**Background**

Builders of lathe-loading cells need a compact three-jaw pneumatic centric gripper, frame size 63, for round workpieces. Parts released in a chuck often stay slightly off its stop, so the gripper must also push them home. Machine builders buy it as a component and add their own fingers, switches and air supply. It is a middle-to-premium product: reliability comes before the lowest price, but cost still counts.

**Goals**

- Grip with 900 N in all at the jaw faces, at 6 bar; stroke 6 mm per jaw.
- Carry 3.5 kg by friction alone, jaws down, on 20 mm fingers, with friction 0.1 and a safety factor of 2.
- Push the released part at least 4 mm with 4 to 10 N, even when touched off-centre.
- Open or close within 0.1 s.
- Keep hold of the part in an emergency stop. Buyers can put valves in the air lines.

**Constraints**

- Volume: 600 a year.
- Envelope: 100 mm circle, 60 mm from mounting face to foremost point, locating pins excepted. Mass at most 700 g.
- Air: 2 to 8 bar, filtered, by M5 side fittings or without hoses through the mounting plate.
- Each jaw withstands 500 N pulling it out of the gripper along the main axis.
- Robot plate: three M5 threads equally spaced on a 56 mm circle; two opposite 4 mm dowel holes on the same circle, each 30 degrees from a screw.
- Fingers: 6 H7 centring seats and M4 screws at 13 mm pitch.
- Position sensing by round 4 mm magnetic switches or smooth 6.5 mm inductive ones, at the buyer's choice.
- Coolant mist and fine chips; ten cycles a minute over two shifts.
- The maker is a small precision machine shop with CNC milling, turning, grinding and assembly. Suppliers nearby offer castings, mouldings, sheet cutting, springs, heat treatment, coatings and standard parts.

The designer's answer:

**What the grip has to be**

1. **The payload sets the force.** The part weighs 34.3 N, and a pressed-in pusher adds about 8 N. Friction of 0.1 and a factor of 2 ask for 2 × (34.3 + 8) / 0.1 = 846 N on 20 mm fingers. The 900 N at the jaw faces is therefore a real need.

**One piston for three jaws**

2. **A central piston with a wedge hook.** Three radial cylinders would need 300 / 0.6 = 500 mm² each, a 25 mm bore, and nothing would make the jaws arrive together. One piston with three inclined hooks centres them by its shape. Pulled back, it closes the jaws; pushed forward, it opens them.

3. **Piston stroke 9.15 mm for 6 mm of jaw.** The hooks' play takes 0.06 / 0.832 = 0.07 mm of the jaws' stroke, so 9 mm would leave only 5.93 mm. The hook faces stand at 33.7° to the main axis. With friction 0.1, a newton on the piston gives (0.832 − 0.055) / (0.555 + 0.083) = 1.22 N at the jaws, less 0.1 N in their guides.
   - At 45° what is left falls from 1.12 N to 0.72 N. The bore would have to be about 54 mm, but the M5 holes leave only 56 − 5.5 = 50.5 mm between them.
   - A 12 mm stroke adds 2.85 mm to the cylinder and 2.85 mm to the jaws, which leaves only 0.3 mm of the 60 mm.

4. **Bore 45 mm, rod 12 mm.** Closing force at 6 bar is 0.6 × π/4 × (45² − 12²) = 886 N. Allowing 35 N for the rings, the grip is 851 × (1.22 − 0.1) = about 950 N.

5. **Trapped air holds the part.** A spring able to hold the payload alone would need about 850 N at the piston, leaving little of the 954 N opening force. The buyer's double check valve costs no height.

**Fitting it into the length**

6. **The stack from the jaw face back.** T-slots take 16.5 mm, the rod's guide wall 8 mm, and the piston with its stroke 14.65 mm. The rear cover's spigot takes 0.85 mm and its plate 4 mm. That makes 44 mm. The pusher stands 10 mm in front.

7. **Housing in 7075 aluminium, from bar.** At 600 a year a casting die would hardly pay, and pores would threaten the bore. The cylinder is turned; the arms, T-slots and passages are milled. Hard anodising gives the sliding surfaces, and the two bores are polished afterwards. The wall between the bore's mouth and a switch groove is 1.9 mm: 0.8 × 23 / 1.9 = 10 MPa of plain tension at 8 bar, with bending on top.

**Jaws that slide and hooks that pull**

8. **Hardened steel in anodised aluminium.** Jaws and wedge are 16MnCr5, case hardened and ground. Separate guide rails would add pieces and fits. Each jaw is 29 mm long and stays fully under the slot's lips at both ends of travel. Its wings bear on two strips 2.2 mm wide, so 500 N gives 500 / (2 × 2.2 × 29) = 3.9 MPa on average. Pulling between the finger screws, 4 mm off the jaw's middle, it gives 3.9 × (1 + 6 × 4 / 29) = 7.1 MPa at the outer end.

9. **The hooks brace each other.** Each 4 mm web runs in its jaw's throat with 0.04 mm of play. When one jaw meets the work first, the other two steady the wedge.

10. **Only the ring touches the bore.** The piston is 44.6 mm across and is carried by the rod. It needs no wear band.

**Pushing the part home**

11. **A sprung three-armed star.** An air-driven ejector would need another seal and supply. Three long, soft coil springs press with 6.2 N at rest and 7.5 N after 4.5 mm of travel. Shorter, stiffer ones with 5.7 N at rest would leave only 5.2 / (1 + 0.1 × 2 × 32 / 17) = 3.8 N at an arm's tip with the jaws up. The 4 mm stainless star has its arms between the jaws, clear of the fingers.

12. **Long guides in the housing.** Pushed at an arm's tip, 32 mm out, the star slides as long as friction stays below about guide length / (2 × 32). The 17 mm post guides allow 0.26. Guiding in the centre cover's 2.3 mm bushes would allow only 0.04, and the star would jam. The bushes therefore stay clear of the posts and serve as landing faces.

**Air and switches, two ways each**

13. **Side and hoseless ports share passages.** Two M5 ports lead to 2 mm passages that continue to the mounting face. M3 plugs close them there when hoses are used. Bought O-rings seal the hoseless joints.

14. **Both switch types have a place.** Two keyhole grooves take magnetic switches opposite magnets in the piston. An inductive switch looks through each arm at an adjustable steel cam in the jaw, across a 0.7 mm gap. Its bracket is a strap that clamps the switch. Cables and hoses stay outside.

**Making**

- Housing: turn, mill, hard anodise, polish the bores.
- Jaws and wedge: mill (the wedge from a turned blank), cut the slanted faces on a tilted fixture, harden, grind.
- Piston, posts, bushes and sleeves: turn from bar, with small milled features where needed.
- Rear cover, brackets and cams: mill.
- Star and centre cover: laser cut, then finish the holes and edges by machining.
- Gasket: laser cut from nitrile sheet.
- Have the springs coiled to drawing; buy rings, magnets, dowels, pins and screws.

**Assembly and service**

1. Fit the rod ring. Fit each jaw with its sleeves, cam, spring and screw, then slide the greased jaws in until they stand 8.5 mm out from closed.
2. Push the wedge in from the jaw side. Its hooks drop behind the jaws' lips and draw them home.
3. Fit the piston, with its ring and magnets, from the rear onto the rod and the pin already pressed into it. Tighten the M5 screw on its bonded washer.
4. Press in the dowels; add gasket, rear cover and plugs.
5. Insert springs and posts. The free springs hold the posts about 5 mm clear of their bores, so steer them in while pressing on the centre cover with its bushes.
6. Fit the brackets, bolt the gripper to the robot, and fit the star last.

The star covers the mounting screws, so three M3 screws must come out before the gripper can be removed. I accept this to keep the arms between the fingers.

**Verdicts against the brief**

- Grip 900 N: to be tested. It comes to about 950 N with friction 0.1, but to only about 890 N with 0.12, so it depends on good grease. A piston stroke of 11 mm would give 1.34 N per newton instead of 1.12 N, for 3.7 mm more length.
- Stroke 6 mm: met on nominal sizes only. The piston's 9.15 mm give 9.15 × 6 / 9 − 0.07 = 6.03 mm, and the wedge keeps 0.3 mm to the slot floor and to the centre cover. With so small a margin the stroke has to be measured. Bore depth, piston and spigot may together err by only 0.03 × 9 / 6 = 0.045 mm, so one of the piston's bosses must become 0.1 mm lower, which adds 0.07 mm at the jaws.
- Payload 3.5 kg: to be tested. I estimate 850 N on 20 mm fingers against 846 N needed, so there is no spare margin, and with friction 0.12 it misses. The longer piston stroke is therefore needed before release. Below 6 bar the payload must be reduced.
- Push: met on travel, 4.5 mm, and on central force, 5.7 to 8 N in any attitude. Touched at an arm's tip, with friction 0.1 and the jaws up, it falls to (6.2 − 0.5) / (1 + 0.1 × 2 × 32 / 17) = 4.1 N at the end of travel, too near the limit to count as met. With friction 0.12 it is only 5.7 / 1.45 = 3.9 N, which misses the 4 N, so it depends on good grease. The springs must press 1 N harder in all; that stays below 10 N but asks for 20 N more grip. Sliding in coolant is to be tested.
- Time 0.1 s: to be tested; the hoseless passages are the slower, at an estimated 0.06 s.
- Emergency stop: to be tested with the check valve fitted; leakage limits the holding time. So the gripper's air must stay on, through a 5/2 valve that keeps its position without current. The instructions packed with each gripper must show this circuit, with the check valve in the two lines; they are still to be provided. For a loss of air, the time until the grip falls to (34.3 + 8) / 0.1 = 423 N, where the part slips, has to be measured.
- Envelope: met, 87 mm circle and 54 mm length.
- Mass 700 g: about 600 g estimated; to be weighed.
- Air 2 to 8 bar: to be tested. At 8 bar, off the robot, the cover's M3 screws each carry 0.8 × 1,670 / 3 = 445 N besides the gasket's squeeze, and the wall's bending at the switch grooves is not worked out. That sum is due before release, for pressure that pulsates 10 × 60 × 16 = 9,600 times a day.
- Jaw pull 500 N: met at the guides, 7.1 MPa at the worst end. Its 7.1 × 2.2 = 15.6 N/mm puts 15.6 / 4 + 6 × 15.6 × 3.6 / 4² = 25 MPa on the slot's 4 mm side wall; 7075-T6 yields at over 400 MPa.
- Robot and finger interfaces: met, with three M5 screws and two 4 mm dowels on a 56 mm circle, each dowel 30° from a screw, and 6 mm sleeves over M4 threads at 13 mm pitch.
- Air connections: met, but hoseless use needs two M5 plugs from the buyer for the side ports.
- Switches: the magnetic ones fit; their switching points are to be tested. An inductive one longer than 44 − 17.6 = 26.4 mm passes the mounting face, so the robot plate must leave room for it.
- Coolant, chips and duty: to be tested. The slots have no wipers, so the jaws depend on grease and cleaning.
- Volume 600 a year: suited to these processes. Cost: not costed.

**Next steps**

All three hold up the release, as does the strength sum at 8 bar.

1. Time the grip with the air cut off.
2. Lengthen the piston's stroke to 11 mm, lower its boss, and measure the jaws' stroke.
3. Have the star's stronger springs coiled and measure the push at an arm's tip.

design.py (build123d, millimetres) builds the pieces and their assembly, and ends with product, the parts list, where each made piece names the folder of its shop programs. Its other words: bodies: what moves as one, the first standing still; joins: how the copies of a body hold; joints: a tree, each at 0 in the pose drawn; stops: copies that meet at the end of a range; loops: pins that close a linkage; springs: their two ends; order: each copy with the way it comes from, and how far; show: about six seconds of the product at work; stands: false if it is held, hung or bolted down; mounted: what a wall, door or bench holds; along: threaded on before the wire is fixed; hosted: borne by the machine named in part_of; part_of: the larger machine; yearly: how many are made in a year; spec: the ratings, loads, sizes and flows of such a product; aside: pushed off its place meanwhile; drives: what moves each axis; tools: tool points with their payload. Part 1 of 2:

FILE: design.py
"""Three-jaw pneumatic centric gripper, frame size 63, with a sprung pressure star.

One double-acting piston moves a three-way wedge hook, and the hook moves three base jaws in their T-slots.
In the pieces' own frames z runs from the jaw face toward the mounting face, and +x along the first jaw.
"""

import math

from build123d import *


# Layout
JAW_ANGLES = (0, 120, 240)
LOBE_ANGLES = (60, 180, 300)  # mounting screws, posts and the star's arms
HEADING = -30
JAW_STROKE, PISTON_STROKE = 6.1, 9.15  # the hooks' play takes 0.07 of the jaws' stroke
EDGE = 0.5  # chamfer of the large edges
LEAD_IN = 0.3  # chamfer of small edges, bores and pins
PITCH = {2: 0.4, 2.5: 0.45, 3: 0.5, 4: 0.7, 5: 0.8}  # ISO metric coarse
DRILL_POINT = 118

# Housing, outside
BODY_D = 65
HOUSING_H = 40
FLAT_R = 29.5
ARM_R = 41.5
ARM_W = 36
ARM_END_W = 26
ARM_TAPER = 30
ARM_H = 24
ARM_ROOT_R = 3  # blend from the arm's back into the round body
FLANK_R = 6  # blend from the arm's flank into the round body
FLANK_SINK = 0.25  # by which this blend dips into the round body
CORNER_R = 1
SIGHT_D, SIGHT_Z = 2, 20  # opens into the window of the inductive switch

# T-slots
NECK_W = 12
LIP_H = 6.5
SLOT_W = 18
SLOT_H = 10
SLOT_FLOOR = LIP_H + SLOT_H
FLOOR_RELIEF = 0.6  # grease channel along the floor, as wide as the neck
RELIEF_R = 8  # the channel ends here, short of the rod's guide
CROSSING_D = 22  # room where the slots meet

# Cylinder
BORE_D = 45
BORE_FLOOR = 24.5  # the rod is guided from the slots' floor to here
BORE_LEAD, BORE_LEAD_ANGLE = 2, 15
MOUTH_D = BORE_D + 2 * BORE_LEAD * math.tan(math.radians(BORE_LEAD_ANGLE))  # 46.1; it gathers the piston's ring, which is 45.5 outside
ROD_D = 12
ROD_PLAY = 0.06
ROD_RING = (12, 1.5)  # O-ring, bore and cord; squeezed by 12%
ROD_GROOVE_D, ROD_GROOVE_W, ROD_GROOVE_Z = 14.6, 2, 21
GASKET_SEAT_D, GASKET_SEAT = 57.5, 0.75
GASKET_D, GASKET_T, GASKET_PLAY = 52, 1, 0.3  # sheet to ISO 3302-1 ST1; squeezed by a quarter, and narrower than its seat, so that the thickest sheet can spread
GASKET_EAR_D = 5.8

# Air: two M5 side ports, and two M3 hoseless ports for O-rings 3 x 1
CLOSE_ANGLE, OPEN_ANGLE = 165, 195
PORT_ANGLES = (CLOSE_ANGLE, OPEN_ANGLE)
PORT_Z = BORE_FLOOR + 0.5  # the piston's ring never reaches the closing port
PORT_THREAD, PORT_DEPTH = 5, 5
PORT_FACE_D, PORT_FACE_R = 11, 31.8  # ISO 16030 sealing face, with room for a fitting's 8 mm hexagon
AIR_D, AIR_R = 2, 25.5
CHANNEL_W, CHANNEL_R = 4, 24  # width and centre of its round end; beside the squeezed gasket it stays wider than the drilled passage
CHANNEL_DEPTH = 1.5  # opens into the bore's lead-in where this is still wider than the piston's ring
PORT_RING = (3, 1)
PORT_SEAT_D, PORT_SEAT = 5, 0.8
PLUG = (3, 3)

# Mounting face: three ISO 4762 M5 screws and two ISO 2338 dowels on one circle
MOUNT_R = 28
MOUNT_SCREW = (5, 40)
MOUNT_HOLE_D = 5.5
POCKET_W, POCKET_DEPTH, POCKET_LIP_R = 9.5, 11, 1.5
DOWEL = (4, 14)
DOWEL_ANGLES = (90, 270)
DOWEL_OUT = 4
DOWEL_HOLE_D, DOWEL_HOLE_DEPTH = 3.98, 6.5  # press fit, kept free of the anodised layer
DOWEL_DRILL_D, DOWEL_DRILL_DEPTH = 3.8, 7.5
DOWEL_CLEAR_D = 4.1  # the dowels locate the rear cover

# Keyhole grooves for round 4 mm magnetic switches
GROOVE_ANGLES = (-43, 43)
GROOVE_R, GROOVE_D, THROAT_W = 27, 4.2, 2.8

# Rear cover
COVER_T = 4
NOTCH_W = 5
SPIGOT_D, SPIGOT_H = 45.8, 0.85  # keeps the gasket out of the bore and stops the piston
AIR_NOTCH_W, AIR_NOTCH_R = 4.5, 19.5  # lets the opening air through the spigot
HEAD_ROOM_D, HEAD_ROOM = 10, 3.5  # for the piston screw
COVER_SCREW, COVER_SCREW_R, COVER_TAP = (3, 10), 26, 7

# Piston
PISTON_D = 44.6  # carried by the rod, it runs clear of the bore: only its ring touches
PISTON_Z = BORE_FLOOR + PISTON_STROKE
PISTON_H = HOUSING_H - SPIGOT_H - PISTON_Z
PISTON_EDGE = 0.3
STOP_D, STOP_H = 20, 0.4  # a boss on each face lets the air under the piston
PISTON_RING = (41, 2)  # squeezed by 12%
RING_GROOVE_D, RING_GROOVE_W = 41.5, 2.65
ROD_SEAT = 2
PISTON_SCREW, PISTON_HOLE_D, ROD_TAP = (5, 12), 5.3, 9.5
SEAL_WASHER = (5.7, 9, 1)  # bonded seal: bore, outside, thickness
WASHER_SEAT_D, WASHER_SEAT = 10, 0.7
SPRING_PIN, PIN_BORE, PIN_R, PIN_IN_ROD = (1.5, 5), 0.9, 4.25, 3.7
PIN_HOLE_D, PIN_HOLE_DEPTH = 1.6, 1.5
MAGNET, MAGNET_R, MAGNET_PLAY = (5, 3), 16.5, 0.1

# Wedge hook; its slanted faces are given by their distance from the middle of the jaw face, jaws closed
WEDGE_ANGLE = math.degrees(math.atan(JAW_STROKE / PISTON_STROKE))  # to the main axis
WEDGE_TOP, WEDGE_FOOT = 10.45, 16.2  # 0.3 short of the centre cover when open, and of the slots' floor when closed
WEDGE_R = 17
WEDGE_LEAD = 0.8  # chamfer of the hooks' feet, which enter the jaws first
WEDGE_ROOT_R = 3.5
WEDGE_RUN_OUT = 0.3  # the bays between the arms run this far into the rod, short of its guide
HOOK_W, WEB_W = 8, 4
HOOK_BACK = 6.6  # pushes the jaw open
HOOK_T = 3
HOOK_BREAST = HOOK_BACK - HOOK_T  # pulls the jaw shut
HOOK_GAP = 3.2
HOOK_PLAY = 0.03  # on the back and on the breast
WEB_PLAY = 0.04  # each web is guided in its jaw's throat: when one jaw meets the work first, the other two brace the wedge
THROAT_FLARE, THROAT_LEAD = 0.5, 1.5  # lead-in for the web, across and along
HOOK_CLEAR = 0.2  # on the faces that bear nothing
HOOK_RUN_OUT = 0.4  # beside the hook, room for the corner of the wheel that grinds the jaw's slot
ROD_END = PISTON_Z + ROD_SEAT
ROD_LEAD, ROD_LEAD_ANGLE = 0.8, 20

# Jaw, closed
JAW_TIP, JAW_END = 6, 35
JAW_PROUD = 1.2  # a finger passes 0.2 over the centre cover
JAW_STEP_R, JAW_STEP = 14, 1.2
JAW_PLAY = 0.07  # across the neck and over the wings; 0.045 is left after anodising, so that any jaw runs in any slot milled to 0.02
JAW_ENTRY = 8.5  # how far out the jaws stand, give or take 0.6, for the hooks to drop in
WING_W = 17.6
UNDERCUT_W, UNDERCUT, UNDERCUT_SILL = 1, 0.3, 0.1  # run-out for the grinding wheel, where the neck meets a wing or a web its hook
FINGER_R, FINGER_PITCH = 18, 13
FINGER_HOLES = (FINGER_R, FINGER_R + FINGER_PITCH)
FINGER_THREAD, FINGER_TAP = 4, 8.3  # depth
SLEEVE_D, SLEEVE_BORE, SLEEVE_H = 6, 4.2, 5  # the fingers have 6 H7 seats
SLEEVE_SEAT_D, SLEEVE_SEAT = 5.98, 2.5

# Switch cam in the jaw's underside; the switch sees only its raised flag
# Its screw sets it over 8.7 mm, so that the flag leaves the switch's axis as the closed jaw starts, reaches it as the jaw is fully open, or passes it anywhere between
CAM_POCKET = (20, 33.5)
CAM_POCKET_W, CAM_POCKET_Z, CAM_POCKET_R = 8, 10.3, 2.2
CAM_RELIEF = 2  # the flag passes over the end wall, which stays out of the switch's range
CAM_AXIS_Z = 12
CAM_SCREW, CAM_PILOT = (2, 16), 1.6  # its tip runs in the pocket's inner wall
CAM_W, CAM_L, CAM_PLAY, CAM_CLEAR = 6, 2, 0.1, 0.2
CAM_ARM_T = 0.8
FLAG_X, FLAG_L = 3.7, 2.5
CAM_LOW = CAM_POCKET_Z + CAM_PLAY - CAM_AXIS_Z  # heights about its screw
CAM_ARM = SLOT_FLOOR - CAM_RELIEF + CAM_CLEAR - CAM_AXIS_Z
CAM_HIGH = SLOT_FLOOR + FLOOR_RELIEF - CAM_CLEAR - CAM_AXIS_Z
CAM_R = 25  # as delivered, in the middle of its range
CAM_SPRING = {"wire": 0.25, "outer": 3.2, "active_coils": 6, "free_length": 12.5, "fitted_length": CAM_POCKET[1] - CAM_R - CAM_L}

# Centre cover
LID_T, LID_PROUD = 2, 1
LID_SEAT = LID_T - LID_PROUD
LID_CORNER_R = 5
LID_PLAY = 0.15
LID_SCREW, LID_SCREW_R = (2.5, 6), 9.5

# Pressure star
STAR_R, STAR_W, STAR_T, STAR_ROOT_R = 32, 10, 4, 5
STAR_GAP = 6
STAR_SCREW, STAR_HOLE_D = (3, 6), 3.4  # flat under its head, it lets the post find its bore by 0.2 each way
STAR_BORE_D, STAR_BORE = 6, 2.6
KEY_W, KEY_H = 4.5, 0.8  # two flats on the post's end hold it while its screw is turned
KEY_SLOT_W, KEY_SLOT_L, KEY_SLOT = 4.9, 9, 0.6  # their slot in the star's back
POST_R = 16.25
POST_D, POST_TAP = 5.8, 6
POST_L = KEY_SLOT + STAR_GAP + LID_SEAT  # from its end to the shoulder, which the centre cover catches
GUIDE_D, GUIDE_L, GUIDE_PLAY = 8, 17, 0.08  # runs greased in the housing; pushed at an arm's tip, the star slides up to a friction of 0.26
GUIDE_BORE, GUIDE_WEB = 6.3, 2  # the guide is hollow, and holds the spring
VENT_D, VENT_Z = 1.2, POST_L - 0.8  # lets the air out from behind the post
FLANGE_D, FLANGE_T, FLANGE_EDGE = 8.6, 0.5, 0.2
BUSH_D, BUSH_PLAY, BUSH_BORE = 7, 0.06, 6  # lines the centre cover's hole, clear of the post; the star lands on its flange
BUSH_LEAD, BUSH_LEAD_ANGLE, BUSH_MOUTH = 0.4, 15, 0.15
BUSH_L = FLANGE_T + LID_T - 0.2  # ends short of the post's shoulder
POST_REAM, SPRING_BORE_D, SPRING_FLOOR = 22.5, 7.8, 23
SPRING_SEAT = LID_SEAT + GUIDE_WEB
STAR_TRAVEL = STAR_GAP - LID_PROUD - FLANGE_T
STAR_SPRING = {"wire": 0.4, "outer": 6, "active_coils": 16, "free_length": 42.4, "fitted_length": SPRING_FLOOR - SPRING_SEAT}

# Bracket for a smooth 6.5 mm inductive switch: a strap that stands on one end, and that its screws draw onto the switch
BRACKET_W, BRACKET_H, BRACKET_T, BRACKET_CORNER_R = 23, 14, 10.7, 3
BRACKET_Z = 32  # one stands on each arm
BRACKET_PITCH = 15
BRACKET_SCREW, BRACKET_SCREW_SINK, BRACKET_TAP = (3, 14), 1, 5.3
BRACKET_BORE_D = 6.2
BRACKET_GAP, BRACKET_NOSE_R = 3.3, 1.5  # under the clamping end, and that end's inner edge
SWITCH_D = 6.5
SWITCH_R = FLAT_R + SWITCH_D / 2  # the switch lies on the housing's flat
SWITCH_SEAT_D, SWITCH_LEAD = 6.6, 0.4  # it slides in while both screws are slack
SWITCH_PINCH = 0.2  # the seat is this much shallower than the switch, so the bracket bears on its heel and on the switch
SWITCH_X = SWITCH_D - SWITCH_PINCH - SWITCH_SEAT_D / 2
WINDOW_W, WINDOW_CORNER_R = 6.7, 3.1  # the switch looks through the arm at the cam
SWITCH_STOP, SWITCH_STOP_D = SLOT_FLOOR + FLOOR_RELIEF + 0.5, 5.5  # the shoulder that it is pushed against, 0.7 from the flag

# DIN 7991 countersunk screws by thread: head, key, clearance hole
FLAT_HEAD = {2: (3.8, 1.3, 2.2), 2.5: (4.7, 1.5, 2.7), 3: (6, 2, 3.4)}
HEAD_RIM = 0.2  # the head's plain edge, above its cone
HEAD_SINK = 0.05  # under a flush face
BRACKET_HEAD_SEAT = BRACKET_SCREW_SINK + HEAD_RIM - (BRACKET_BORE_D - FLAT_HEAD[BRACKET_SCREW[0]][0]) / 2  # where the counterbore turns into the cone
# Head, its height and key of ISO 4762 M5, of DIN 7984 M3 and of ISO 7380 M5
CAP_HEAD, LOW_HEAD, BUTTON_HEAD = (8.5, 5, 4), (5.5, 2, 2), (9.5, 2.75, 3)

JAW_FACE = STAR_T + STAR_GAP


def polar(radius, angle):
    return radius * math.cos(math.radians(angle)), radius * math.sin(math.radians(angle))


def tan(angle):
    return math.tan(math.radians(angle))


def tap_drill(thread):
    return round(thread - PITCH[thread], 2)


def drill_depth(thread, depth):
    """Depth of the tap drill's full diameter under a blind thread."""
    return depth + 1.75 * PITCH[thread]


def point_length(d):
    return d / 2 / tan(DRILL_POINT / 2)


def sink_d(thread, sunk=HEAD_SINK):
    """Mouth of the countersink in which a screw's head lies that far under the face."""
    return FLAT_HEAD[thread][0] + 2 * (sunk + HEAD_RIM)


def bored(*steps, mouth=0.0, point=False):
    """What a hole takes away, along +z from its mouth; steps are (diameter, depth)."""
    first = steps[0][0] / 2
    outline, top = [(0, 0), (first + mouth, 0)], mouth
    for d, depth in steps:
        outline += [(d / 2, top), (d / 2, depth)]
        top = depth
    outline.append((0, top + point * point_length(steps[-1][0])))
    section = Wire.make_polygon([(r, 0, z) for r, z in dict.fromkeys(outline)])
    return Solid.revolve(Face(section), 360, Axis.Z)


def tapped(thread, depth):
    return bored((thread, depth), (tap_drill(thread), drill_depth(thread, depth)), mouth=LEAD_IN / 2, point=True)


def countersunk(thread, through, sunk=HEAD_SINK):
    clear = FLAT_HEAD[thread][2]
    return bored((clear, through), mouth=(sink_d(thread, sunk) - clear) / 2)


def facing_axis(radius, angle, z, across=0):
    """Mouth of a hole that points at the main axis, or passes it by `across`."""
    return Rot(0, 0, angle) * Pos(radius, across, z) * Rot(0, -90, 0)


def from_rear(radius, angle, z):
    """Mouth of a hole that points toward the jaw face."""
    return Pos(*polar(radius, angle), z) * Rot(180, 0, 0)


def slant(distance):
    """A face of the wedge hook: x runs down the slope toward the piston, z points away from the main axis."""
    normal = Vector(polar(1, WEDGE_ANGLE)[0], 0, -polar(1, WEDGE_ANGLE)[1])
    return Plane(origin=normal * distance, x_dir=(-normal.Z, 0, normal.X), z_dir=normal)


def slant_r(distance, z):
    """Radius at which that face passes the height z."""
    return distance / polar(1, WEDGE_ANGLE)[0] + z * tan(WEDGE_ANGLE)


def near(vertices, radius, within=0.05):
    return [v for v in vertices if abs(math.hypot(v.X, v.Y) - radius) < within]


def flank_centre():
    """Centre of the blend between the first arm's flank and the round body."""
    y = ARM_W / 2 + FLANK_R
    return math.sqrt((BODY_D / 2 + FLANK_R - FLANK_SINK) ** 2 - y**2), y


def housing_outline():
    """The round body with its three arms."""
    shoulder = ARM_R - (ARM_W - ARM_END_W) / 2 / tan(ARM_TAPER)
    x, y = flank_centre()
    with BuildSketch() as outline:
        Circle(BODY_D / 2)
        half = [(x, y), (x, ARM_W / 2), (shoulder, ARM_W / 2), (ARM_R, ARM_END_W / 2)]
        with PolarLocations(0, 3):
            Polygon((0, 0), *[(u, -v) for u, v in half], *half[::-1], align=None)
        with PolarLocations(0, 3), Locations((x, y), (x, -y)):
            Circle(FLANK_R, mode=Mode.SUBTRACT)
        fillet(near(outline.vertices(), math.hypot(ARM_R, ARM_END_W / 2)), CORNER_R)
    return outline.sketch


def jaw_face_outline():
    """The same with the open pockets of the mounting screws."""
    outside = housing_outline()
    with BuildSketch() as outline:
        add(outside)
        with PolarLocations(MOUNT_R + POCKET_W / 2, 3, LOBE_ANGLES[0]):
            SlotCenterToCenter(POCKET_W, POCKET_W, mode=Mode.SUBTRACT)
        lips = [v for v in near(outline.vertices(), BODY_D / 2) for a in LOBE_ANGLES if math.dist((v.X, v.Y), polar(BODY_D / 2, a)) < POCKET_W * 0.6]
        fillet(lips, POCKET_LIP_R)
    return outline.sketch


def neck_outline():
    with BuildSketch() as outline:
        with PolarLocations(BODY_D / 2, 3):
            Rectangle(BODY_D, NECK_W)
    return outline.sketch


def window_outline():
    """The first arm's window; one side continues the bracket's flat."""
    with BuildSketch() as outline:
        with Locations((FLAT_R + WINDOW_W / 2, 0)):
            RectangleRounded(WINDOW_W, WINDOW_W, WINDOW_CORNER_R)
    return outline.sketch


def keyhole_outline():
    with BuildSketch() as outline:
        with Locations(*[Rot(0, 0, a) * Pos(GROOVE_R, 0) for a in GROOVE_ANGLES]):
            Circle(GROOVE_D / 2)
            Rectangle(BODY_D / 2 - GROOVE_R + CORNER_R, THROAT_W, align=(Align.MIN, Align.CENTER))
    return outline.sketch


def lid_outline(play=0.0):
    """A triangle whose corners are rounded about the posts."""
    corner = LID_CORNER_R + play
    with BuildSketch() as outline:
        RegularPolygon(POST_R + 2 * corner, 3, rotation=LOBE_ANGLES[0])
        fillet(outline.vertices(), corner)
    return outline.sketch


def slot_section(grow=0.0):
    """Corners of a T-slot, across and along the main axis."""
    half = [(NECK_W / 2 + grow, -JAW_PROUD), (NECK_W / 2 + grow, LIP_H - grow), (SLOT_W / 2 + grow, LIP_H - grow), (SLOT_W / 2 + grow, SLOT_FLOOR + grow)]
    return half + [(-y, z) for y, z in half[::-1]]


def make_housing():
    outside, pocketed, necks, keyholes, lid_seat = housing_outline(), jaw_face_outline(), neck_outline(), keyhole_outline(), lid_outline(LID_PLAY)
    window = window_outline()
    with BuildPart() as housing:
        extrude(pocketed, POCKET_DEPTH)
        extrude(Pos(0, 0, POCKET_DEPTH) * outside, HOUSING_H - POCKET_DEPTH)
        # Behind the arms the body is turned round, with a flat for each bracket
        with BuildSketch(Plane.XZ) as turned:
            with Locations((BODY_D / 2, ARM_H)):
                Rectangle(ARM_R, HOUSING_H, align=(Align.MIN, Align.MIN))
            fillet(turned.vertices().group_by(Axis.X)[0].sort_by(Axis.Y)[0], ARM_ROOT_R)
        revolve(axis=Axis.Z, mode=Mode.SUBTRACT)
        with BuildSketch(Plane.XY.offset(ARM_H)):
            with PolarLocations(FLAT_R, 3):
                Rectangle(ARM_R, BODY_D, align=(Align.MIN, Align.CENTER))
        extrude(amount=HOUSING_H, mode=Mode.SUBTRACT)
        # Switch grooves and the necks of the T-slots; the jaw face is chamfered all round
        extrude(keyholes, HOUSING_H, mode=Mode.SUBTRACT)
        extrude(necks, SLOT_FLOOR, mode=Mode.SUBTRACT)
        chamfer(housing.edges().group_by(Axis.Z)[0], EDGE)
        # T-slots, with a chamfer under each lip and a lead-in at the mouth
        for angle in JAW_ANGLES:
            across = Plane.YZ.rotated((0, 0, angle))
            with BuildSketch(across):
                with Locations((0, LIP_H)):
                    Rectangle(SLOT_W, SLOT_H, align=(Align.CENTER, Align.MIN))
                    Trapezoid(NECK_W + 2 * LEAD_IN, LEAD_IN, 45, rotation=180, align=(Align.CENTER, Align.MIN))
            extrude(amount=ARM_R, mode=Mode.SUBTRACT)
            for grow in (0, EDGE):
                with BuildSketch(across.offset(ARM_R - EDGE + grow)):
                    Polygon(*slot_section(grow), align=None)
            loft(ruled=True, mode=Mode.SUBTRACT)
        # The slots' crossing, and the channels in their floors
        with BuildSketch(Plane.XY.offset(LIP_H)):
            Circle(CROSSING_D / 2)
        extrude(amount=SLOT_H, mode=Mode.SUBTRACT)
        with BuildSketch(Plane.XY.offset(SLOT_FLOOR)):
            with PolarLocations(ARM_R, 3):
                SlotOverall(2 * (ARM_R - RELIEF_R), NECK_W)
        extrude(amount=FLOOR_RELIEF, mode=Mode.SUBTRACT)
        # Seat of the centre cover, its threads, and the bores of the star's posts
        extrude(lid_seat, LID_SEAT, mode=Mode.SUBTRACT)
        with Locations((0, 0, LID_SEAT)):
            with PolarLocations(LID_SCREW_R, 3, LOBE_ANGLES[0]):
                add(bored((LID_SCREW[0], LIP_H), mouth=LEAD_IN / 2), mode=Mode.SUBTRACT)
            with PolarLocations(POST_R, 3, LOBE_ANGLES[0]):
                add(bored((GUIDE_D, POST_REAM - LID_SEAT), (SPRING_BORE_D, SPRING_FLOOR - LID_SEAT), mouth=LEAD_IN / 2), mode=Mode.SUBTRACT)
        # Cylinder: gasket seat, bore, rod guide and the groove of the rod's ring
        seat = HOUSING_H - GASKET_SEAT
        with BuildSketch(Plane.XZ):
            Polygon(
                (0, SLOT_FLOOR), (ROD_D / 2 + LEAD_IN, SLOT_FLOOR), (ROD_D / 2, SLOT_FLOOR + LEAD_IN), (ROD_D / 2, BORE_FLOOR - LEAD_IN), (ROD_D / 2 + LEAD_IN, BORE_FLOOR),
                (BORE_D / 2, BORE_FLOOR), (BORE_D / 2, seat - BORE_LEAD), (MOUTH_D / 2, seat),
                (GASKET_SEAT_D / 2, seat), (GASKET_SEAT_D / 2, HOUSING_H), (0, HOUSING_H), align=None,
            )
            with Locations((0, ROD_GROOVE_Z)):
                Rectangle(ROD_GROOVE_D / 2, ROD_GROOVE_W, align=(Align.MIN, Align.CENTER))
        revolve(axis=Axis.Z, mode=Mode.SUBTRACT)
        # Holes from the rear
        with Locations(*[from_rear(MOUNT_R, a, HOUSING_H) for a in LOBE_ANGLES]):
            add(bored((MOUNT_HOLE_D, HOUSING_H - POCKET_DEPTH)), mode=Mode.SUBTRACT)
        with Locations(*[from_rear(MOUNT_R, a, HOUSING_H) for a in DOWEL_ANGLES]):
            add(bored((DOWEL_HOLE_D, DOWEL_HOLE_DEPTH), (DOWEL_DRILL_D, DOWEL_DRILL_DEPTH), mouth=LEAD_IN, point=True), mode=Mode.SUBTRACT)
        with Locations(*[from_rear(COVER_SCREW_R, a, seat) for a in JAW_ANGLES]):
            add(tapped(COVER_SCREW[0], COVER_TAP), mode=Mode.SUBTRACT)
        # Air: the closing port opens at the bore's floor, the opening port through a channel under the gasket
        with Locations(*[facing_axis(BODY_D / 2, a, PORT_Z) for a in PORT_ANGLES]):
            add(bored((PORT_FACE_D, BODY_D / 2 - PORT_FACE_R)), mode=Mode.SUBTRACT)
        with Locations(*[facing_axis(PORT_FACE_R, a, PORT_Z) for a in PORT_ANGLES]):
            add(tapped(PORT_THREAD, PORT_DEPTH), mode=Mode.SUBTRACT)
        with Locations(*[from_rear(AIR_R, a, HOUSING_H) for a in PORT_ANGLES]):
            add(bored((AIR_D, HOUSING_H - PORT_Z - AIR_D / 4), point=True), mode=Mode.SUBTRACT)
        with Locations(facing_axis(PORT_FACE_R, CLOSE_ANGLE, PORT_Z)):
            add(bored((AIR_D, PORT_FACE_R - BORE_D / 2 + EDGE)), mode=Mode.SUBTRACT)
        with BuildSketch(Plane.XY.offset(HOUSING_H).rotated((0, 0, OPEN_ANGLE))):
            with Locations((CHANNEL_R - CHANNEL_W / 2, 0)):
                SlotCenterToCenter(CHANNEL_W, CHANNEL_W)
        extrude(amount=-CHANNEL_DEPTH, mode=Mode.SUBTRACT)
        # At each arm: the switch's window with its shoulder, the sight hole and the bracket's threads
        for angle in JAW_ANGLES:
            extrude(Rot(0, 0, angle) * Pos(0, 0, SWITCH_STOP) * window, ARM_H - SWITCH_STOP, mode=Mode.SUBTRACT)
        with Locations(*[from_rear(SWITCH_R, a, SWITCH_STOP) for a in JAW_ANGLES]):
            add(bored((SWITCH_STOP_D, SWITCH_STOP - SLOT_FLOOR)), mode=Mode.SUBTRACT)
        with Locations(*[facing_axis(ARM_R, a, SIGHT_Z) for a in JAW_ANGLES]):
            add(bored((SIGHT_D, ARM_R - SWITCH_R), mouth=LEAD_IN / 2), mode=Mode.SUBTRACT)
        with Locations(*[facing_axis(FLAT_R, a, BRACKET_Z, side * BRACKET_PITCH / 2) for a in JAW_ANGLES for side in (-1, 1)]):
            add(tapped(BRACKET_SCREW[0], BRACKET_TAP), mode=Mode.SUBTRACT)
    return housing.part


def rear_cover_disc():
    with BuildSketch() as outline:
        Circle(BODY_D / 2)
        with PolarLocations(FLAT_R, 3):
            Rectangle(ARM_R, BODY_D, align=(Align.MIN, Align.CENTER), mode=Mode.SUBTRACT)
    return outline.sketch


def rear_cover_outline():
    """The same, notched for the switch grooves."""
    disc = rear_cover_disc()
    with BuildSketch() as outline:
        add(disc)
        with Locations(*[Rot(0, 0, a) * Pos(GROOVE_R + NOTCH_W, 0) for a in GROOVE_ANGLES]):
            SlotCenterToCenter(2 * NOTCH_W, NOTCH_W, mode=Mode.SUBTRACT)
        lips = [v for v in near(outline.vertices(), BODY_D / 2) for a in GROOVE_ANGLES if math.dist((v.X, v.Y), polar(BODY_D / 2, a)) < NOTCH_W]
        fillet(lips, CORNER_R)
    return outline.sketch


def make_rear_cover():
    outline = rear_cover_outline()
    with BuildPart() as cover:
        extrude(outline, COVER_T)
        with BuildSketch():
            Circle(SPIGOT_D / 2)
        extrude(amount=-SPIGOT_H)
        chamfer(cover.edges().group_by(Axis.Z)[0], LEAD_IN / 2)
        with BuildSketch(), Locations(Rot(0, 0, OPEN_ANGLE) * Pos(AIR_R, 0)):
            SlotCenterToCenter(2 * (AIR_R - AIR_NOTCH_R), AIR_NOTCH_W)
        extrude(amount=-SPIGOT_H, mode=Mode.SUBTRACT)
        with Locations((0, 0, -SPIGOT_H)):
            add(bored((HEAD_ROOM_D, HEAD_ROOM)), mode=Mode.SUBTRACT)
        with Locations(*[from_rear(MOUNT_R, a, COVER_T) for a in LOBE_ANGLES]):
            add(bored((MOUNT_HOLE_D, COVER_T), mouth=LEAD_IN), mode=Mode.SUBTRACT)
        with Locations(*[polar(MOUNT_R, a) for a in DOWEL_ANGLES]):
            add(bored((DOWEL_CLEAR_D, COVER_T), mouth=LEAD_IN), mode=Mode.SUBTRACT)
        with Locations(*[from_rear(COVER_SCREW_R, a, COVER_T) for a in JAW_ANGLES]):
            add(countersunk(COVER_SCREW[0], COVER_T), mode=Mode.SUBTRACT)
        with Locations(*[from_rear(AIR_R, a, COVER_T) for a in PORT_ANGLES]):
            add(bored((PORT_SEAT_D, PORT_SEAT), (PLUG[0], COVER_T)), mode=Mode.SUBTRACT)
    return cover.part


def gasket_outline():
    """A ring with an ear round each air hole and one that clocks it on each dowel, notched round whatever passes through the joint, and slotted over the opening air's channel."""
    notches = [(MOUNT_R, LOBE_ANGLES, MOUNT_HOLE_D), (MOUNT_R, DOWEL_ANGLES, DOWEL[0]), (GROOVE_R, GROOVE_ANGLES, GROOVE_D), (COVER_SCREW_R, JAW_ANGLES, COVER_SCREW[0])]
    with BuildSketch() as outline:
        Circle(GASKET_D / 2)
        with Locations(*[polar(AIR_R, a) for a in PORT_ANGLES + DOWEL_ANGLES]):
            Circle(GASKET_EAR_D / 2)
        Circle((SPIGOT_D + GASKET_PLAY) / 2, mode=Mode.SUBTRACT)
        for radius, angles, d in notches:
            with Locations(*[Rot(0, 0, a) * Pos(radius + d, 0) for a in angles]):
                SlotCenterToCenter(2 * d, d + GASKET_PLAY, mode=Mode.SUBTRACT)
        with Locations(*[polar(AIR_R, a) for a in PORT_ANGLES]):
            Circle((AIR_D + GASKET_PLAY) / 2, mode=Mode.SUBTRACT)
        with Locations(Rot(0, 0, OPEN_ANGLE) * Pos(CHANNEL_R - CHANNEL_W / 2, 0)):
            SlotCenterToCenter(CHANNEL_W, CHANNEL_W + GASKET_PLAY, mode=Mode.SUBTRACT)
    return outline.sketch


def make_gasket():
    outline = gasket_outline()
    with BuildPart() as gasket:
        extrude(outline, GASKET_T)
    return gasket.part


def make_piston():
    with BuildPart() as piston:
        with BuildSketch(Plane.XZ) as section:
            with Locations((0, PISTON_H / 2)):
                Rectangle(PISTON_D / 2, PISTON_H - 2 * STOP_H, align=(Align.MIN, Align.CENTER))
            chamfer(section.vertices().group_by(Axis.X)[-1], PISTON_EDGE)
            Polygon((0, 0), (STOP_D / 2, 0), (STOP_D / 2 + STOP_H, STOP_H), (STOP_D / 2 + STOP_H, PISTON_H - STOP_H), (STOP_D / 2, PISTON_H), (0, PISTON_H), align=None)
            with Locations((RING_GROOVE_D / 2, PISTON_H / 2)):
                Rectangle(PISTON_D, RING_GROOVE_W, align=(Align.MIN, Align.CENTER), mode=Mode.SUBTRACT)
        revolve(axis=Axis.Z)
        add(bored((ROD_D, ROD_SEAT), (PISTON_HOLE_D, PISTON_H), mouth=LEAD_IN), mode=Mode.SUBTRACT)
        with Locations(from_rear(0, 0, PISTON_H)):
            add(bored((WASHER_SEAT_D, WASHER_SEAT), mouth=LEAD_IN), mode=Mode.SUBTRACT)
        with Locations((PIN_R, 0, ROD_SEAT)):
            add(bored((PIN_HOLE_D, PIN_HOLE_DEPTH), point=True), mode=Mode.SUBTRACT)
        with Locations(*[(*polar(MAGNET_R, a), STOP_H) for a in GROOVE_ANGLES]):
            add(bored((MAGNET[0] + MAGNET_PLAY, MAGNET[1] + MAGNET_PLAY), mouth=LEAD_IN), mode=Mode.SUBTRACT)
    return piston.part


def three_arms(radius, width, root, start=0):
    """Three arms that end on one circle, blended where they meet."""
    with BuildSketch() as outline:
        with PolarLocations(radius, 3, start):
            Rectangle(2 * radius, width)
        fillet(near(outline.vertices(), width / math.sqrt(3)), root)
        Circle(radius, mode=Mode.INTERSECT)
    return outline.sketch


def make_wedge():
    outline = three_arms(WEDGE_R, HOOK_W, WEDGE_ROOT_R)
    with BuildPart() as wedge:
        # The turned blank: head and piston rod
        with BuildSketch(Plane.XZ):
            r = (ROD_D - ROD_PLAY) / 2
            Polygon(
                (0, WEDGE_TOP), (WEDGE_R, WEDGE_TOP), (WEDGE_R, WEDGE_FOOT - WEDGE_LEAD), (WEDGE_R - WEDGE_LEAD, WEDGE_FOOT),
                (r, WEDGE_FOOT), (r, ROD_END - ROD_LEAD), (r - ROD_LEAD * tan(ROD_LEAD_ANGLE), ROD_END), (0, ROD_END), align=None,
            )
        revolve(axis=Axis.Z)
        # Three bays leave the arms
        with BuildSketch(Plane.XY.offset(WEDGE_TOP)):
            Circle(WEDGE_R)
            add(outline, mode=Mode.SUBTRACT)
        extrude(amount=WEDGE_FOOT + WEDGE_RUN_OUT - WEDGE_TOP, mode=Mode.SUBTRACT)
        # Each arm is sloped, and an undercut groove in each flank leaves the T of the hook
        for angle in JAW_ANGLES:
            with BuildSketch(Plane(Rot(0, 0, angle) * slant(HOOK_BACK).location)):
                Rectangle(2 * WEDGE_R, 2 * HOOK_W, align=(Align.MIN, Align.CENTER))
            extrude(amount=WEDGE_R, mode=Mode.SUBTRACT)
            for web, width in ((WEB_W, HOOK_GAP), (WEB_W - 2 * UNDERCUT, UNDERCUT_W)):
                with BuildSketch(Plane(Rot(0, 0, angle) * slant(HOOK_BREAST).location)):
                    Rectangle(2 * WEDGE_R, 2 * HOOK_W, align=(Align.MIN, Align.CENTER))
                    Rectangle(2 * WEDGE_R, web, align=(Align.MIN, Align.CENTER), mode=Mode.SUBTRACT)
                extrude(amount=-width, mode=Mode.SUBTRACT)
        with Locations(from_rear(0, 0, ROD_END)):
            add(tapped(PISTON_SCREW[0], ROD_TAP), mode=Mode.SUBTRACT)
        with Locations(from_rear(PIN_R, 0, ROD_END)):
            add(bored((SPRING_PIN[0], PIN_IN_ROD), point=True), mode=Mode.SUBTRACT)
    return wedge.part


def throat_flank():
    """One flank of the throat in the jaw's slanted slot, along the slope and across, from its flared mouth on."""
    sine, cosine = polar(1, WEDGE_ANGLE)[::-1]
    tip, half = (JAW_TIP - (HOOK_BREAST - HOOK_PLAY) * cosine) / sine, (WEB_W + WEB_PLAY) / 2
    return [(tip - THROAT_LEAD, half + 2 * THROAT_FLARE), (tip + THROAT_LEAD, half), (JAW_END, half)]


def cam_pocket_outline():
    with BuildSketch() as outline:
        with Locations((sum(CAM_POCKET) / 2, 0)):
            RectangleRounded(CAM_POCKET[1] - CAM_POCKET[0], CAM_POCKET_W, CAM_POCKET_R)
    return outline.sketch


def make_jaw():
    cam_pocket = cam_pocket_outline()
    neck, wing_top, sole = NECK_W - JAW_PLAY, LIP_H + JAW_PLAY / 2, SLOT_FLOOR - JAW_PLAY / 2
    with BuildPart() as jaw:
        with BuildSketch(Plane.YZ.offset(JAW_TIP)):
            with Locations((0, sole)):
                Rectangle(neck, sole + JAW_PROUD, align=(Align.CENTER, Align.MAX))
                Rectangle(WING_W, sole - wing_top, align=(Align.CENTER, Align.MAX))
        extrude(amount=JAW_END - JAW_TIP)
        # The inner end steps down under the centre cover
        with Locations((JAW_STEP_R, 0, JAW_STEP)):
            Box(JAW_STEP_R, WING_W, LIP_H, align=(Align.MAX, Align.CENTER, Align.MAX), mode=Mode.SUBTRACT)
        chamfer(jaw.edges().group_by(Axis.Z)[0], LEAD_IN)
        wing_edges = jaw.edges().filter_by(Axis.X).filter_by(lambda e: abs(e.center().Y) > NECK_W / 2)
        chamfer([*wing_edges, jaw.edges().group_by(Axis.Z)[-1].sort_by(Axis.X)[-1]], LEAD_IN)
        with BuildSketch(Plane.YZ), Locations((0, wing_top - UNDERCUT_SILL - UNDERCUT_W / 2)):
            Rectangle(WING_W, UNDERCUT_W)
            Rectangle(neck - 2 * UNDERCUT, UNDERCUT_W, mode=Mode.SUBTRACT)
        extrude(amount=JAW_END, mode=Mode.SUBTRACT)
        # Slanted T-slot for the hook, with a chamfer under each lip
        with BuildSketch(slant(HOOK_BREAST - HOOK_GAP + HOOK_CLEAR)):
            Rectangle(2 * JAW_END, 2 * WING_W)
        extrude(amount=-JAW_END, mode=Mode.SUBTRACT)
        roof = slant(HOOK_BREAST - HOOK_PLAY)
        with BuildSketch(Plane(roof.origin, x_dir=roof.y_dir, z_dir=roof.x_dir)):
            Rectangle(HOOK_W + 2 * HOOK_RUN_OUT, HOOK_T + 2 * HOOK_PLAY, align=(Align.CENTER, Align.MIN))
            Trapezoid(WEB_W + WEB_PLAY + 2 * LEAD_IN, LEAD_IN, 45, rotation=180, align=(Align.CENTER, Align.MIN))
        extrude(amount=JAW_END, mode=Mode.SUBTRACT)
        with BuildSketch(slant(HOOK_BACK)):
            Polygon(*[(u, -v) for u, v in throat_flank()], *throat_flank()[::-1], align=None)
        extrude(amount=-JAW_END, mode=Mode.SUBTRACT)
        # Finger face: two sleeve seats over M4 threads
        with Locations(*[(r, 0, -JAW_PROUD) for r in FINGER_HOLES]):
            steps = (SLEEVE_SEAT_D, SLEEVE_SEAT), (FINGER_THREAD, FINGER_TAP), (tap_drill(FINGER_THREAD), drill_depth(FINGER_THREAD, FINGER_TAP))
            add(bored(*steps, mouth=LEAD_IN, point=True), mode=Mode.SUBTRACT)
        # Pocket of the switch cam, and the seat of its adjusting screw
        extrude(Pos(0, 0, CAM_POCKET_Z) * cam_pocket, SLOT_H, mode=Mode.SUBTRACT)
        with Locations((sum(CAM_POCKET) / 2, 0, SLOT_FLOOR - CAM_RELIEF)):
            Box(JAW_END, CAM_POCKET_W, SLOT_H, align=(Align.MIN, Align.CENTER, Align.MIN), mode=Mode.SUBTRACT)
        with Locations(facing_axis(JAW_END, 0, CAM_AXIS_Z)):
            add(countersunk(CAM_SCREW[0], JAW_END - CAM_POCKET[0]), mode=Mode.SUBTRACT)
            add(bored((FLAT_HEAD[CAM_SCREW[0]][2], JAW_END - CAM_POCKET[0] + CAM_PILOT), point=True), mode=Mode.SUBTRACT)
    return jaw.part


def make_centring_sleeve():
    with BuildPart() as sleeve:
        Cylinder(SLEEVE_D / 2, SLEEVE_H, align=(Align.CENTER, Align.CENTER, Align.MIN))
        chamfer(sleeve.edges().filter_by(GeomType.CIRCLE), LEAD_IN)
        add(bored((SLEEVE_BORE, SLEEVE_H)), mode=Mode.SUBTRACT)
    return sleeve.part


def make_switch_cam():
    """A nut that cannot turn in its pocket, with a flag that the inductive switch sees."""
    with BuildPart() as cam:
        with BuildSketch(Plane.XZ):
            tip, back = FLAG_X + FLAG_L, CAM_ARM + CAM_ARM_T
            Polygon((0, CAM_LOW), (CAM_L, CAM_LOW), (CAM_L, CAM_ARM), (tip, CAM_ARM), (tip, CAM_HIGH), (FLAG_X, CAM_HIGH), (FLAG_X, back), (0, back), align=None)
        extrude(amount=CAM_W / 2, both=True)
        with Locations(facing_axis(CAM_L, 0, 0)):
            add(bored((CAM_SCREW[0], CAM_L), mouth=LEAD_IN / 2), mode=Mode.SUBTRACT)
    return cam.part


def make_centre_cover():
    outline = lid_outline()
    with BuildPart() as lid:
        extrude(outline, LID_T)
        chamfer(lid.edges().group_by(Axis.Z)[0], EDGE)
        with PolarLocations(POST_R, 3, LOBE_ANGLES[0]):
            add(bored((BUSH_D, LID_T)), mode=Mode.SUBTRACT)
        with PolarLocations(LID_SCREW_R, 3, LOBE_ANGLES[0]):
            add(countersunk(LID_SCREW[0], LID_T), mode=Mode.SUBTRACT)
    return lid.part


def star_outline():
    arms = three_arms(STAR_R, STAR_W, STAR_ROOT_R, LOBE_ANGLES[0])
    with BuildSketch() as outline:
        add(arms)
        fillet(near(outline.vertices(), STAR_R), EDGE)
    return outline.sketch


def key_slot_outline():
    with BuildSketch() as outline:
        with Locations((POST_R, 0)):
            SlotOverall(KEY_SLOT_L, KEY_SLOT_W)
    return outline.sketch


def make_pressure_star():
    outline, key_slot = star_outline(), key_slot_outline()
    with BuildPart() as star:
        extrude(outline, STAR_T)
        chamfer(star.edges().filter_by(Plane.XY), LEAD_IN)
        with PolarLocations(POST_R, 3, LOBE_ANGLES[0]):
            add(bored((STAR_BORE_D, STAR_BORE), (STAR_HOLE_D, STAR_T), mouth=LEAD_IN), mode=Mode.SUBTRACT)
        for angle in LOBE_ANGLES:
            extrude(Rot(0, 0, angle) * Pos(0, 0, STAR_T) * key_slot, -KEY_SLOT, mode=Mode.SUBTRACT)
    return star.part


def make_post():
    length = POST_L + GUIDE_L
    with BuildPart() as post:
        Cylinder(POST_D / 2, POST_L, align=(Align.CENTER, Align.CENTER, Align.MIN))
        with Locations((0, 0, POST_L)):
            Cylinder((GUIDE_D - GUIDE_PLAY) / 2, GUIDE_L, align=(Align.CENTER, Align.CENTER, Align.MIN))
        rims = post.edges().filter_by(GeomType.CIRCLE).sort_by(Axis.Z)
        chamfer([rims[0], rims[-1]], LEAD_IN)
        # The thread's core hole runs on into the spring's bore, and the vent opens into it
        add(bored((STAR_SCREW[0], POST_TAP), (tap_drill(STAR_SCREW[0]), length), mouth=LEAD_IN / 2), mode=Mode.SUBTRACT)
        with Locations(from_rear(0, 0, length)):
            add(bored((GUIDE_BORE, GUIDE_L - GUIDE_WEB), mouth=LEAD_IN / 2), mode=Mode.SUBTRACT)
        with Locations(facing_axis(POST_D, 90, VENT_Z)):
            add(bored((VENT_D, POST_D)), mode=Mode.SUBTRACT)
        with PolarLocations(KEY_W / 2, 2, 90):
            Box(POST_D, POST_D, KEY_H, align=(Align.MIN, Align.CENTER, Align.MIN), mode=Mode.SUBTRACT)
    return post.part


def make_post_bush():
    r = (BUSH_D - BUSH_PLAY) / 2
    with BuildPart() as bush:
        with BuildSketch(Plane.XZ):
            Polygon(
                (BUSH_BORE / 2, 0), (FLANGE_D / 2 - FLANGE_EDGE, 0), (FLANGE_D / 2, FLANGE_EDGE), (FLANGE_D / 2, FLANGE_T), (r, FLANGE_T),
                (r, BUSH_L - BUSH_LEAD), (r - BUSH_LEAD * tan(BUSH_LEAD_ANGLE), BUSH_L),
                (BUSH_BORE / 2 + BUSH_MOUTH, BUSH_L), (BUSH_BORE / 2, BUSH_L - BUSH_MOUTH), align=None,
            )
        revolve(axis=Axis.Z)
    return bush.part


def bracket_outline():
    with BuildSketch() as outline:
        RectangleRounded(BRACKET_W, BRACKET_H, BRACKET_CORNER_R)
    return outline.sketch


def make_sensor_bracket():
    """Its foot lies on x = 0, the housing's flat."""
    outline = bracket_outline()
    with BuildPart() as bracket:
        extrude(Plane.YZ * outline, BRACKET_T)
        chamfer(bracket.edges().group_by(Axis.X)[-1], EDGE)
        with BuildSketch():
            with Locations((SWITCH_X, 0)):
                Circle(SWITCH_SEAT_D / 2)
                Rectangle(BRACKET_T, SWITCH_SEAT_D, align=(Align.MAX, Align.CENTER))
            with Locations((BRACKET_GAP, 0)):
                Rectangle(BRACKET_T, BRACKET_W, align=(Align.MAX, Align.MIN))
        extrude(amount=BRACKET_H, both=True, mode=Mode.SUBTRACT)
        fillet(bracket.edges().filter_by(lambda e: abs(e.center().X - BRACKET_GAP) < 0.01 and e.center().Y > SWITCH_SEAT_D / 2 + 0.01), BRACKET_NOSE_R)
        # The seat has a lead-in at the rear
        with Locations(from_rear(SWITCH_X, 0, BRACKET_H / 2)):
            add(bored((SWITCH_SEAT_D - 2 * SWITCH_LEAD, BRACKET_H), mouth=2 * SWITCH_LEAD), mode=Mode.SUBTRACT)
        for side in (-1, 1):
            with Locations(facing_axis(BRACKET_T, 0, 0, side * BRACKET_PITCH / 2)):
                add(bored((BRACKET_BORE_D, BRACKET_HEAD_SEAT), mouth=LEAD_IN / 2), mode=Mode.SUBTRACT)
                with Locations((0, 0, BRACKET_HEAD_SEAT)):
                    add(countersunk(BRACKET_SCREW[0], BRACKET_T, BRACKET_SCREW_SINK - BRACKET_HEAD_SEAT), mode=Mode.SUBTRACT)
    return bracket.part


def coil(spring):
    with BuildPart() as tube:
        with BuildSketch():
            Circle(spring["outer"] / 2)
            Circle(spring["outer"] / 2 - spring["wire"], mode=Mode.SUBTRACT)
        extrude(amount=spring["fitted_length"])
    return tube.part


def make_star_spring():
    return coil(STAR_SPRING)


def make_cam_spring():
    return coil(CAM_SPRING)


# Bought parts


def keyed_screw(section, key, top, depth):
    """A screw from its half section, with a hexagon socket in its top."""
    with BuildPart() as screw:
        with BuildSketch(Plane.XZ):
            Polygon(*section, align=None)
        revolve(axis=Axis.Z)
        with BuildSketch(Plane.XY.offset(top)):
            RegularPolygon(key / 2, 6, major_radius=False)
        extrude(amount=-depth, mode=Mode.SUBTRACT)
    return screw.part


def shank(d, length):
    tip = 0.12 * d
    return [(0, -length), (d / 2 - tip, -length), (d / 2, tip - length)]


def head_height(d):
    return (FLAT_HEAD[d][0] - d) / 2 + HEAD_RIM


def flat_head_screw(d, length):
    head, key, _ = FLAT_HEAD[d]
    return keyed_screw([*shank(d, length), (d / 2, -head_height(d)), (head / 2, -HEAD_RIM), (head / 2, 0), (0, 0)], key, 0, 0.4 * d)


def cap_screw(d, length, head, height, key):
    edge = height / 10
    return keyed_screw([*shank(d, length), (d / 2, 0), (head / 2, 0), (head / 2, height - edge), (head / 2 - edge, height), (0, height)], key, height, 0.55 * height)


def button_screw(d, length, head, height, key):
    dome = [(0.5, 0.15), (0.45, 0.4), (0.2, 1)]  # by the head's diameter and height
    return keyed_screw([*shank(d, length), (d / 2, 0), (head / 2, 0), *[(r * head, z * height) for r, z in dome], (0, height)], key, height, 0.55 * height)


def set_screw(d, length):
    return keyed_screw([*shank(d, length), (d / 2, 0), (0, 0)], d / 2, 0, 0.4 * d)


def o_ring(bore, cord):
    with BuildPart() as ring:
        Torus((bore + cord) / 2, cord / 2)
    return ring.part


def round_piece(d, length, edge=0.0, bore=0.0):
    """A dowel, magnet, washer or spring pin."""
    with BuildPart() as piece:
        Cylinder(d / 2, length, align=(Align.CENTER, Align.CENTER, Align.MIN))
        if edge:
            chamfer(piece.edges().filter_by(GeomType.CIRCLE), edge)
        if bore:
            add(bored((bore, length)), mode=Mode.SUBTRACT)
    return piece.part

# Places
HOME = Pos(0, 0, JAW_FACE) * Rot(0, 0, HEADING)
ARMS = [HOME * Rot(0, 0, a) for a in JAW_ANGLES]
LOBES = [HOME * Rot(0, 0, a) for a in LOBE_ANGLES]
PORTS = [HOME * Rot(0, 0, a) for a in PORT_ANGLES]
HEAD_DOWN = Rot(180, 0, 0)
OUTWARD = Rot(0, 90, 0)
MOUNT_FACE = HOUSING_H + COVER_T
WASHER_Z = PISTON_Z + PISTON_H - WASHER_SEAT

if __name__ == "__main__":
    jaw, sleeve, cam, cam_spring, cam_screw = make_jaw(), make_centring_sleeve(), make_switch_cam(), make_cam_spring(), flat_head_screw(*CAM_SCREW)
    post, bush, star_spring, star_screw = make_post(), make_post_bush(), make_star_spring(), cap_screw(*STAR_SCREW, *LOW_HEAD)
    bracket, bracket_screw = make_sensor_bracket(), flat_head_screw(*BRACKET_SCREW)
    lid_screw, cover_screw, mount_screw = flat_head_screw(*LID_SCREW), flat_head_screw(*COVER_SCREW), cap_screw(*MOUNT_SCREW, *CAP_HEAD)
    dowel, magnet, plug, port_ring = round_piece(*DOWEL, DOWEL[0] / 10), round_piece(*MAGNET, LEAD_IN / 2), set_screw(*PLUG), o_ring(*PORT_RING)
    assembly = Compound(children=[
        HOME * make_housing(),  # Housing-1
        HOME * Pos(0, 0, HOUSING_H) * make_rear_cover(),  # Rear cover-1
        HOME * Pos(0, 0, HOUSING_H - (GASKET_SEAT + GASKET_T) / 2) * make_gasket(),  # Gasket-1
        *[arm * Pos(COVER_SCREW_R, 0, MOUNT_FACE - HEAD_SINK) * cover_screw for arm in ARMS],  # Rear cover screw
        *[port * Pos(AIR_R, 0, MOUNT_FACE - PORT_SEAT) * plug for port in PORTS],  # Port plug
        *[port * Pos(AIR_R, 0, MOUNT_FACE - PORT_SEAT + PORT_RING[1] / 2) * port_ring for port in PORTS],  # Port ring
        *[HOME * Pos(*polar(MOUNT_R, a), MOUNT_FACE + DOWEL_OUT - DOWEL[1]) * dowel for a in DOWEL_ANGLES],  # Dowel
        *[lobe * Pos(MOUNT_R, 0, POCKET_DEPTH) * Rot(0, 0, 90) * HEAD_DOWN * mount_screw for lobe in LOBES],  # Mounting screw
        HOME * Pos(0, 0, ROD_GROOVE_Z) * o_ring(*ROD_RING),  # Rod ring-1
        HOME * make_wedge(),  # Wedge-1
        HOME * Pos(0, 0, PISTON_Z) * make_piston(),  # Piston-1
        HOME * Pos(0, 0, PISTON_Z + PISTON_H / 2) * o_ring(*PISTON_RING),  # Piston ring-1
        HOME * Pos(0, 0, WASHER_Z) * round_piece(*SEAL_WASHER[1:], bore=SEAL_WASHER[0]),  # Sealing washer-1
        HOME * Pos(0, 0, WASHER_Z + SEAL_WASHER[2]) * button_screw(*PISTON_SCREW, *BUTTON_HEAD),  # Piston screw-1
        HOME * Pos(PIN_R, 0, ROD_END - PIN_IN_ROD) * round_piece(*SPRING_PIN, LEAD_IN / 2, PIN_BORE),  # Spring pin-1
        *[HOME * Pos(*polar(MAGNET_R, a), PISTON_Z + STOP_H + MAGNET_PLAY) * magnet for a in GROOVE_ANGLES],  # Magnet
        *[arm * jaw for arm in ARMS],  # Jaw
        *[arm * Pos(r, 0, SLEEVE_SEAT - JAW_PROUD - SLEEVE_H) * sleeve for arm in ARMS for r in FINGER_HOLES],  # Centring sleeve
        *[arm * Pos(CAM_R, 0, CAM_AXIS_Z) * cam for arm in ARMS],  # Switch cam
        *[arm * Pos(CAM_R + CAM_L, 0, CAM_AXIS_Z) * OUTWARD * cam_spring for arm in ARMS],  # Cam spring
        *[arm * Pos(JAW_END - HEAD_SINK, 0, CAM_AXIS_Z) * OUTWARD * cam_screw for arm in ARMS],  # Cam screw
        HOME * Pos(0, 0, -LID_PROUD) * make_centre_cover(),  # Centre cover-1
        *[lobe * Pos(LID_SCREW_R, 0, HEAD_SINK - LID_PROUD) * Rot(0, 0, 90) * HEAD_DOWN * lid_screw for lobe in LOBES],  # Centre cover screw
        *[lobe * Pos(POST_R, 0, -LID_PROUD - FLANGE_T) * bush for lobe in LOBES],  # Post bush
        *[lobe * Pos(POST_R, 0, LID_SEAT - POST_L) * post for lobe in LOBES],  # Post
        *[lobe * Pos(POST_R, 0, SPRING_SEAT) * star_spring for lobe in LOBES],  # Star spring
        HOME * Pos(0, 0, -JAW_FACE) * make_pressure_star(),  # Pressure star-1
        *[lobe * Pos(POST_R, 0, STAR_BORE - JAW_FACE) * Rot(0, 0, 90) * HEAD_DOWN * star_screw for lobe in LOBES],  # Star screw
        *[arm * Pos(FLAT_R, 0, BRACKET_Z) * bracket for arm in ARMS],  # Sensor bracket
        *[arm * Pos(FLAT_R + BRACKET_T - BRACKET_SCREW_SINK, side * BRACKET_PITCH / 2, BRACKET_Z) * OUTWARD * bracket_screw for arm in ARMS for side in (-1, 1)],  # Bracket screw
    ])


def at(place, x=0, y=0, z=0):
    return [round(v, 3) for v in (place * Pos(x, y, z)).position]


def way(place, x=0, y=0, z=0):
    return [round(v, 6) for v in (place * Pos(x, y, z)).position - place.position]


def copies(name, *numbers):
    return [f"{name}-{n}" for n in numbers]


def jaw_body(n):
    return [f"Jaw-{n}", f"Switch cam-{n}", f"Cam spring-{n}", f"Cam screw-{n}", *copies("Centring sleeve", 2 * n - 1, 2 * n)]


def patched_screw(kind, d, length, thread_from=0):
    return {
        "bought": f"{kind} M{d}x{length} with locking patch", "material": "stainless steel 304", "finish": "stainless steel",
        "threads": [{"male": True, "d": d, "pitch": PITCH[d], "from": [0, 0, -thread_from], "to": [0, 0, -length]}],
    }


def flat_head(d, length):
    return patched_screw("countersunk socket screw DIN 7991", d, length, head_height(d))


# At 6 bar the piston opens with 954 N and closes with 886 N, of which its rings take about 35 N.
# With friction 0.1 on hooks and guides the jaws close with 950 N at their faces, and with 850 N on fingers 20 mm long.
# The star's springs push with 6.2 N, and with 7.5 N pressed in; jaws down, its weight adds 0.5 N.
# Held by friction 0.1 with a safety factor of 2, the payload and the pressed star need 2 x (34.3 + 8) / 0.1 = 846 N.
# At 2 bar the fingers still hold 26 N, three times the star's push.
BAR = 6
CLOSING_FORCE = BAR / 10 * math.pi / 4 * (BORE_D**2 - ROD_D**2)
MOST_BAR = 8
GRIP = 900  # N, all jaws together, at their faces
GRIP_STROKE = 6  # mm, each jaw, with the hooks' play taken off
PAYLOAD = 3.5  # kg
THREE = (1, 2, 3)
UP, DOWN = [0, 0, 1], [0, 0, -1]
HOOK_Z = (WEDGE_TOP + WEDGE_FOOT) / 2

product = {
    "name": "Three-jaw pneumatic centric gripper, size 63, with pressure star",
    "yearly": 600,
    "pieces": {
        "Housing": {"folder": "housing", "material": "aluminium 7075-T6", "finish": "#45474b anodised aluminium"},
        "Rear cover": {"folder": "rear_cover", "material": "aluminium 7075-T6", "finish": "#d6cda0 anodised aluminium"},
        "Gasket": {"folder": "gasket", "material": "rubber NBR", "finish": "black rubber"},
        "Piston": {"folder": "piston", "material": "aluminium 7075-T6", "finish": "anodised aluminium"},
        "Wedge": {"folder": "wedge", "material": "case-hardening steel 16MnCr5", "finish": "steel"},
        "Jaw": {"folder": "jaw", "material": "case-hardening steel 16MnCr5", "finish": "#bcb8b0 ground steel"},
        "Centring sleeve": {"folder": "centring_sleeve", "material": "stainless steel 303", "finish": "stainless steel"},
        "Switch cam": {"folder": "switch_cam", "material": "free-cutting steel 11SMnPb30", "finish": "blackened steel"},
        "Cam spring": {"folder": "cam_spring", "material": "spring steel", "finish": "steel"},
        "Centre cover": {"folder": "centre_cover", "material": "aluminium 7075-T6", "finish": "#8e1b26 anodised aluminium"},
        "Pressure star": {"folder": "pressure_star", "material": "stainless steel 304", "finish": "stainless steel"},
        "Post": {"folder": "post", "material": "stainless steel 303", "finish": "stainless steel"},
        "Post bush": {"folder": "post_bush", "material": "phosphor bronze", "finish": "#5a5a58 nickel"},
        "Star spring": {"folder": "star_spring", "material": "spring steel", "finish": "steel"},
        "Sensor bracket": {"folder": "sensor_bracket", "material": "aluminium 6061-T6", "finish": "#505053 anodised aluminium"},
        "Mounting screw": {"bought": "ISO4762 M{}x{}".format(*MOUNT_SCREW), "finish": "stainless steel", "hosted": True},
        "Piston screw": {"bought": "ISO7380 M{}x{}".format(*PISTON_SCREW)},  # set with medium threadlocker
        "Port plug": {"bought": "ISO4026 M{}x{}".format(*PLUG)},  # set with thread sealant; taken out when the hoseless ports are used
        "Dowel": {"bought": "ISO2338 {}x{}".format(*DOWEL), "finish": "steel"},
        "Magnet": {"bought": "MAGNET {}x{}".format(*MAGNET)},
        "Piston ring": {"bought": "ORING {}x{}".format(*PISTON_RING), "material": "rubber NBR"},
        "Rod ring": {"bought": "ORING {}x{}".format(*ROD_RING), "material": "rubber NBR"},
        "Port ring": {"bought": "ORING {}x{}".format(*PORT_RING), "material": "rubber NBR"},  # drawn free; the robot's adapter plate squeezes it by a fifth
        "Sealing washer": {"bought": "bonded seal washer {} x {} x {}, steel with NBR lip".format(*SEAL_WASHER), "material": "steel", "finish": "zinc steel"},
        "Spring pin": {"bought": "spring pin ISO 8752 {}x{}".format(*SPRING_PIN), "material": "spring steel", "finish": "blackened steel"},
        "Rear cover screw": flat_head(*COVER_SCREW),
        "Centre cover screw": flat_head(*LID_SCREW),
        "Star screw": patched_screw("low-head socket screw DIN 7984", *STAR_SCREW),
        "Bracket screw": flat_head(*BRACKET_SCREW),  # tightened to 0.3 N m, with or without a switch
        "Cam screw": flat_head(*CAM_SCREW),
    },
    "bodies": {
        "housing": ["Housing-1"],
        "piston": ["Piston-1", "Wedge-1", "Piston ring-1", "Sealing washer-1", "Piston screw-1", "Spring pin-1", *copies("Magnet", 1, 2)],
        **{f"jaw {n}": jaw_body(n) for n in THREE},  # the cam stands as set; its screw moves it along the jaw
        "star": ["Pressure star-1", *copies("Post", *THREE), *copies("Star screw", *THREE)],
    },
    "joins": [
        *[[f"Dowel-{n}", "Housing-1", "press"] for n in (1, 2)],
        *[[f"Magnet-{n}", "Piston-1", "glue"] for n in (1, 2)],
        *[[f"Post bush-{n}", "Centre cover-1", "glue"] for n in THREE],
        *[[f"Centring sleeve-{2 * n - k}", f"Jaw-{n}", "press"] for n in THREE for k in (1, 0)],
        ["Spring pin-1", "Wedge-1", "press"],
    ],
    "joints": [
        {"name": "piston", "type": "slide", "on": "housing", "moves": "piston", "at": at(HOME, z=ROD_GROOVE_Z), "axis": DOWN, "range": [0, PISTON_STROKE]},
        *[{"name": f"jaw {n}", "type": "slide", "on": "housing", "moves": f"jaw {n}", "at": at(arm, sum(FINGER_HOLES) / 2, 0, LIP_H + SLOT_H / 2), "axis": way(arm, x=1), "range": [0, JAW_STROKE]} for n, arm in zip(THREE, ARMS)],
        {"name": "star", "type": "slide", "on": "housing", "moves": "star", "at": at(HOME), "axis": UP, "range": [0, STAR_TRAVEL]},
    ],
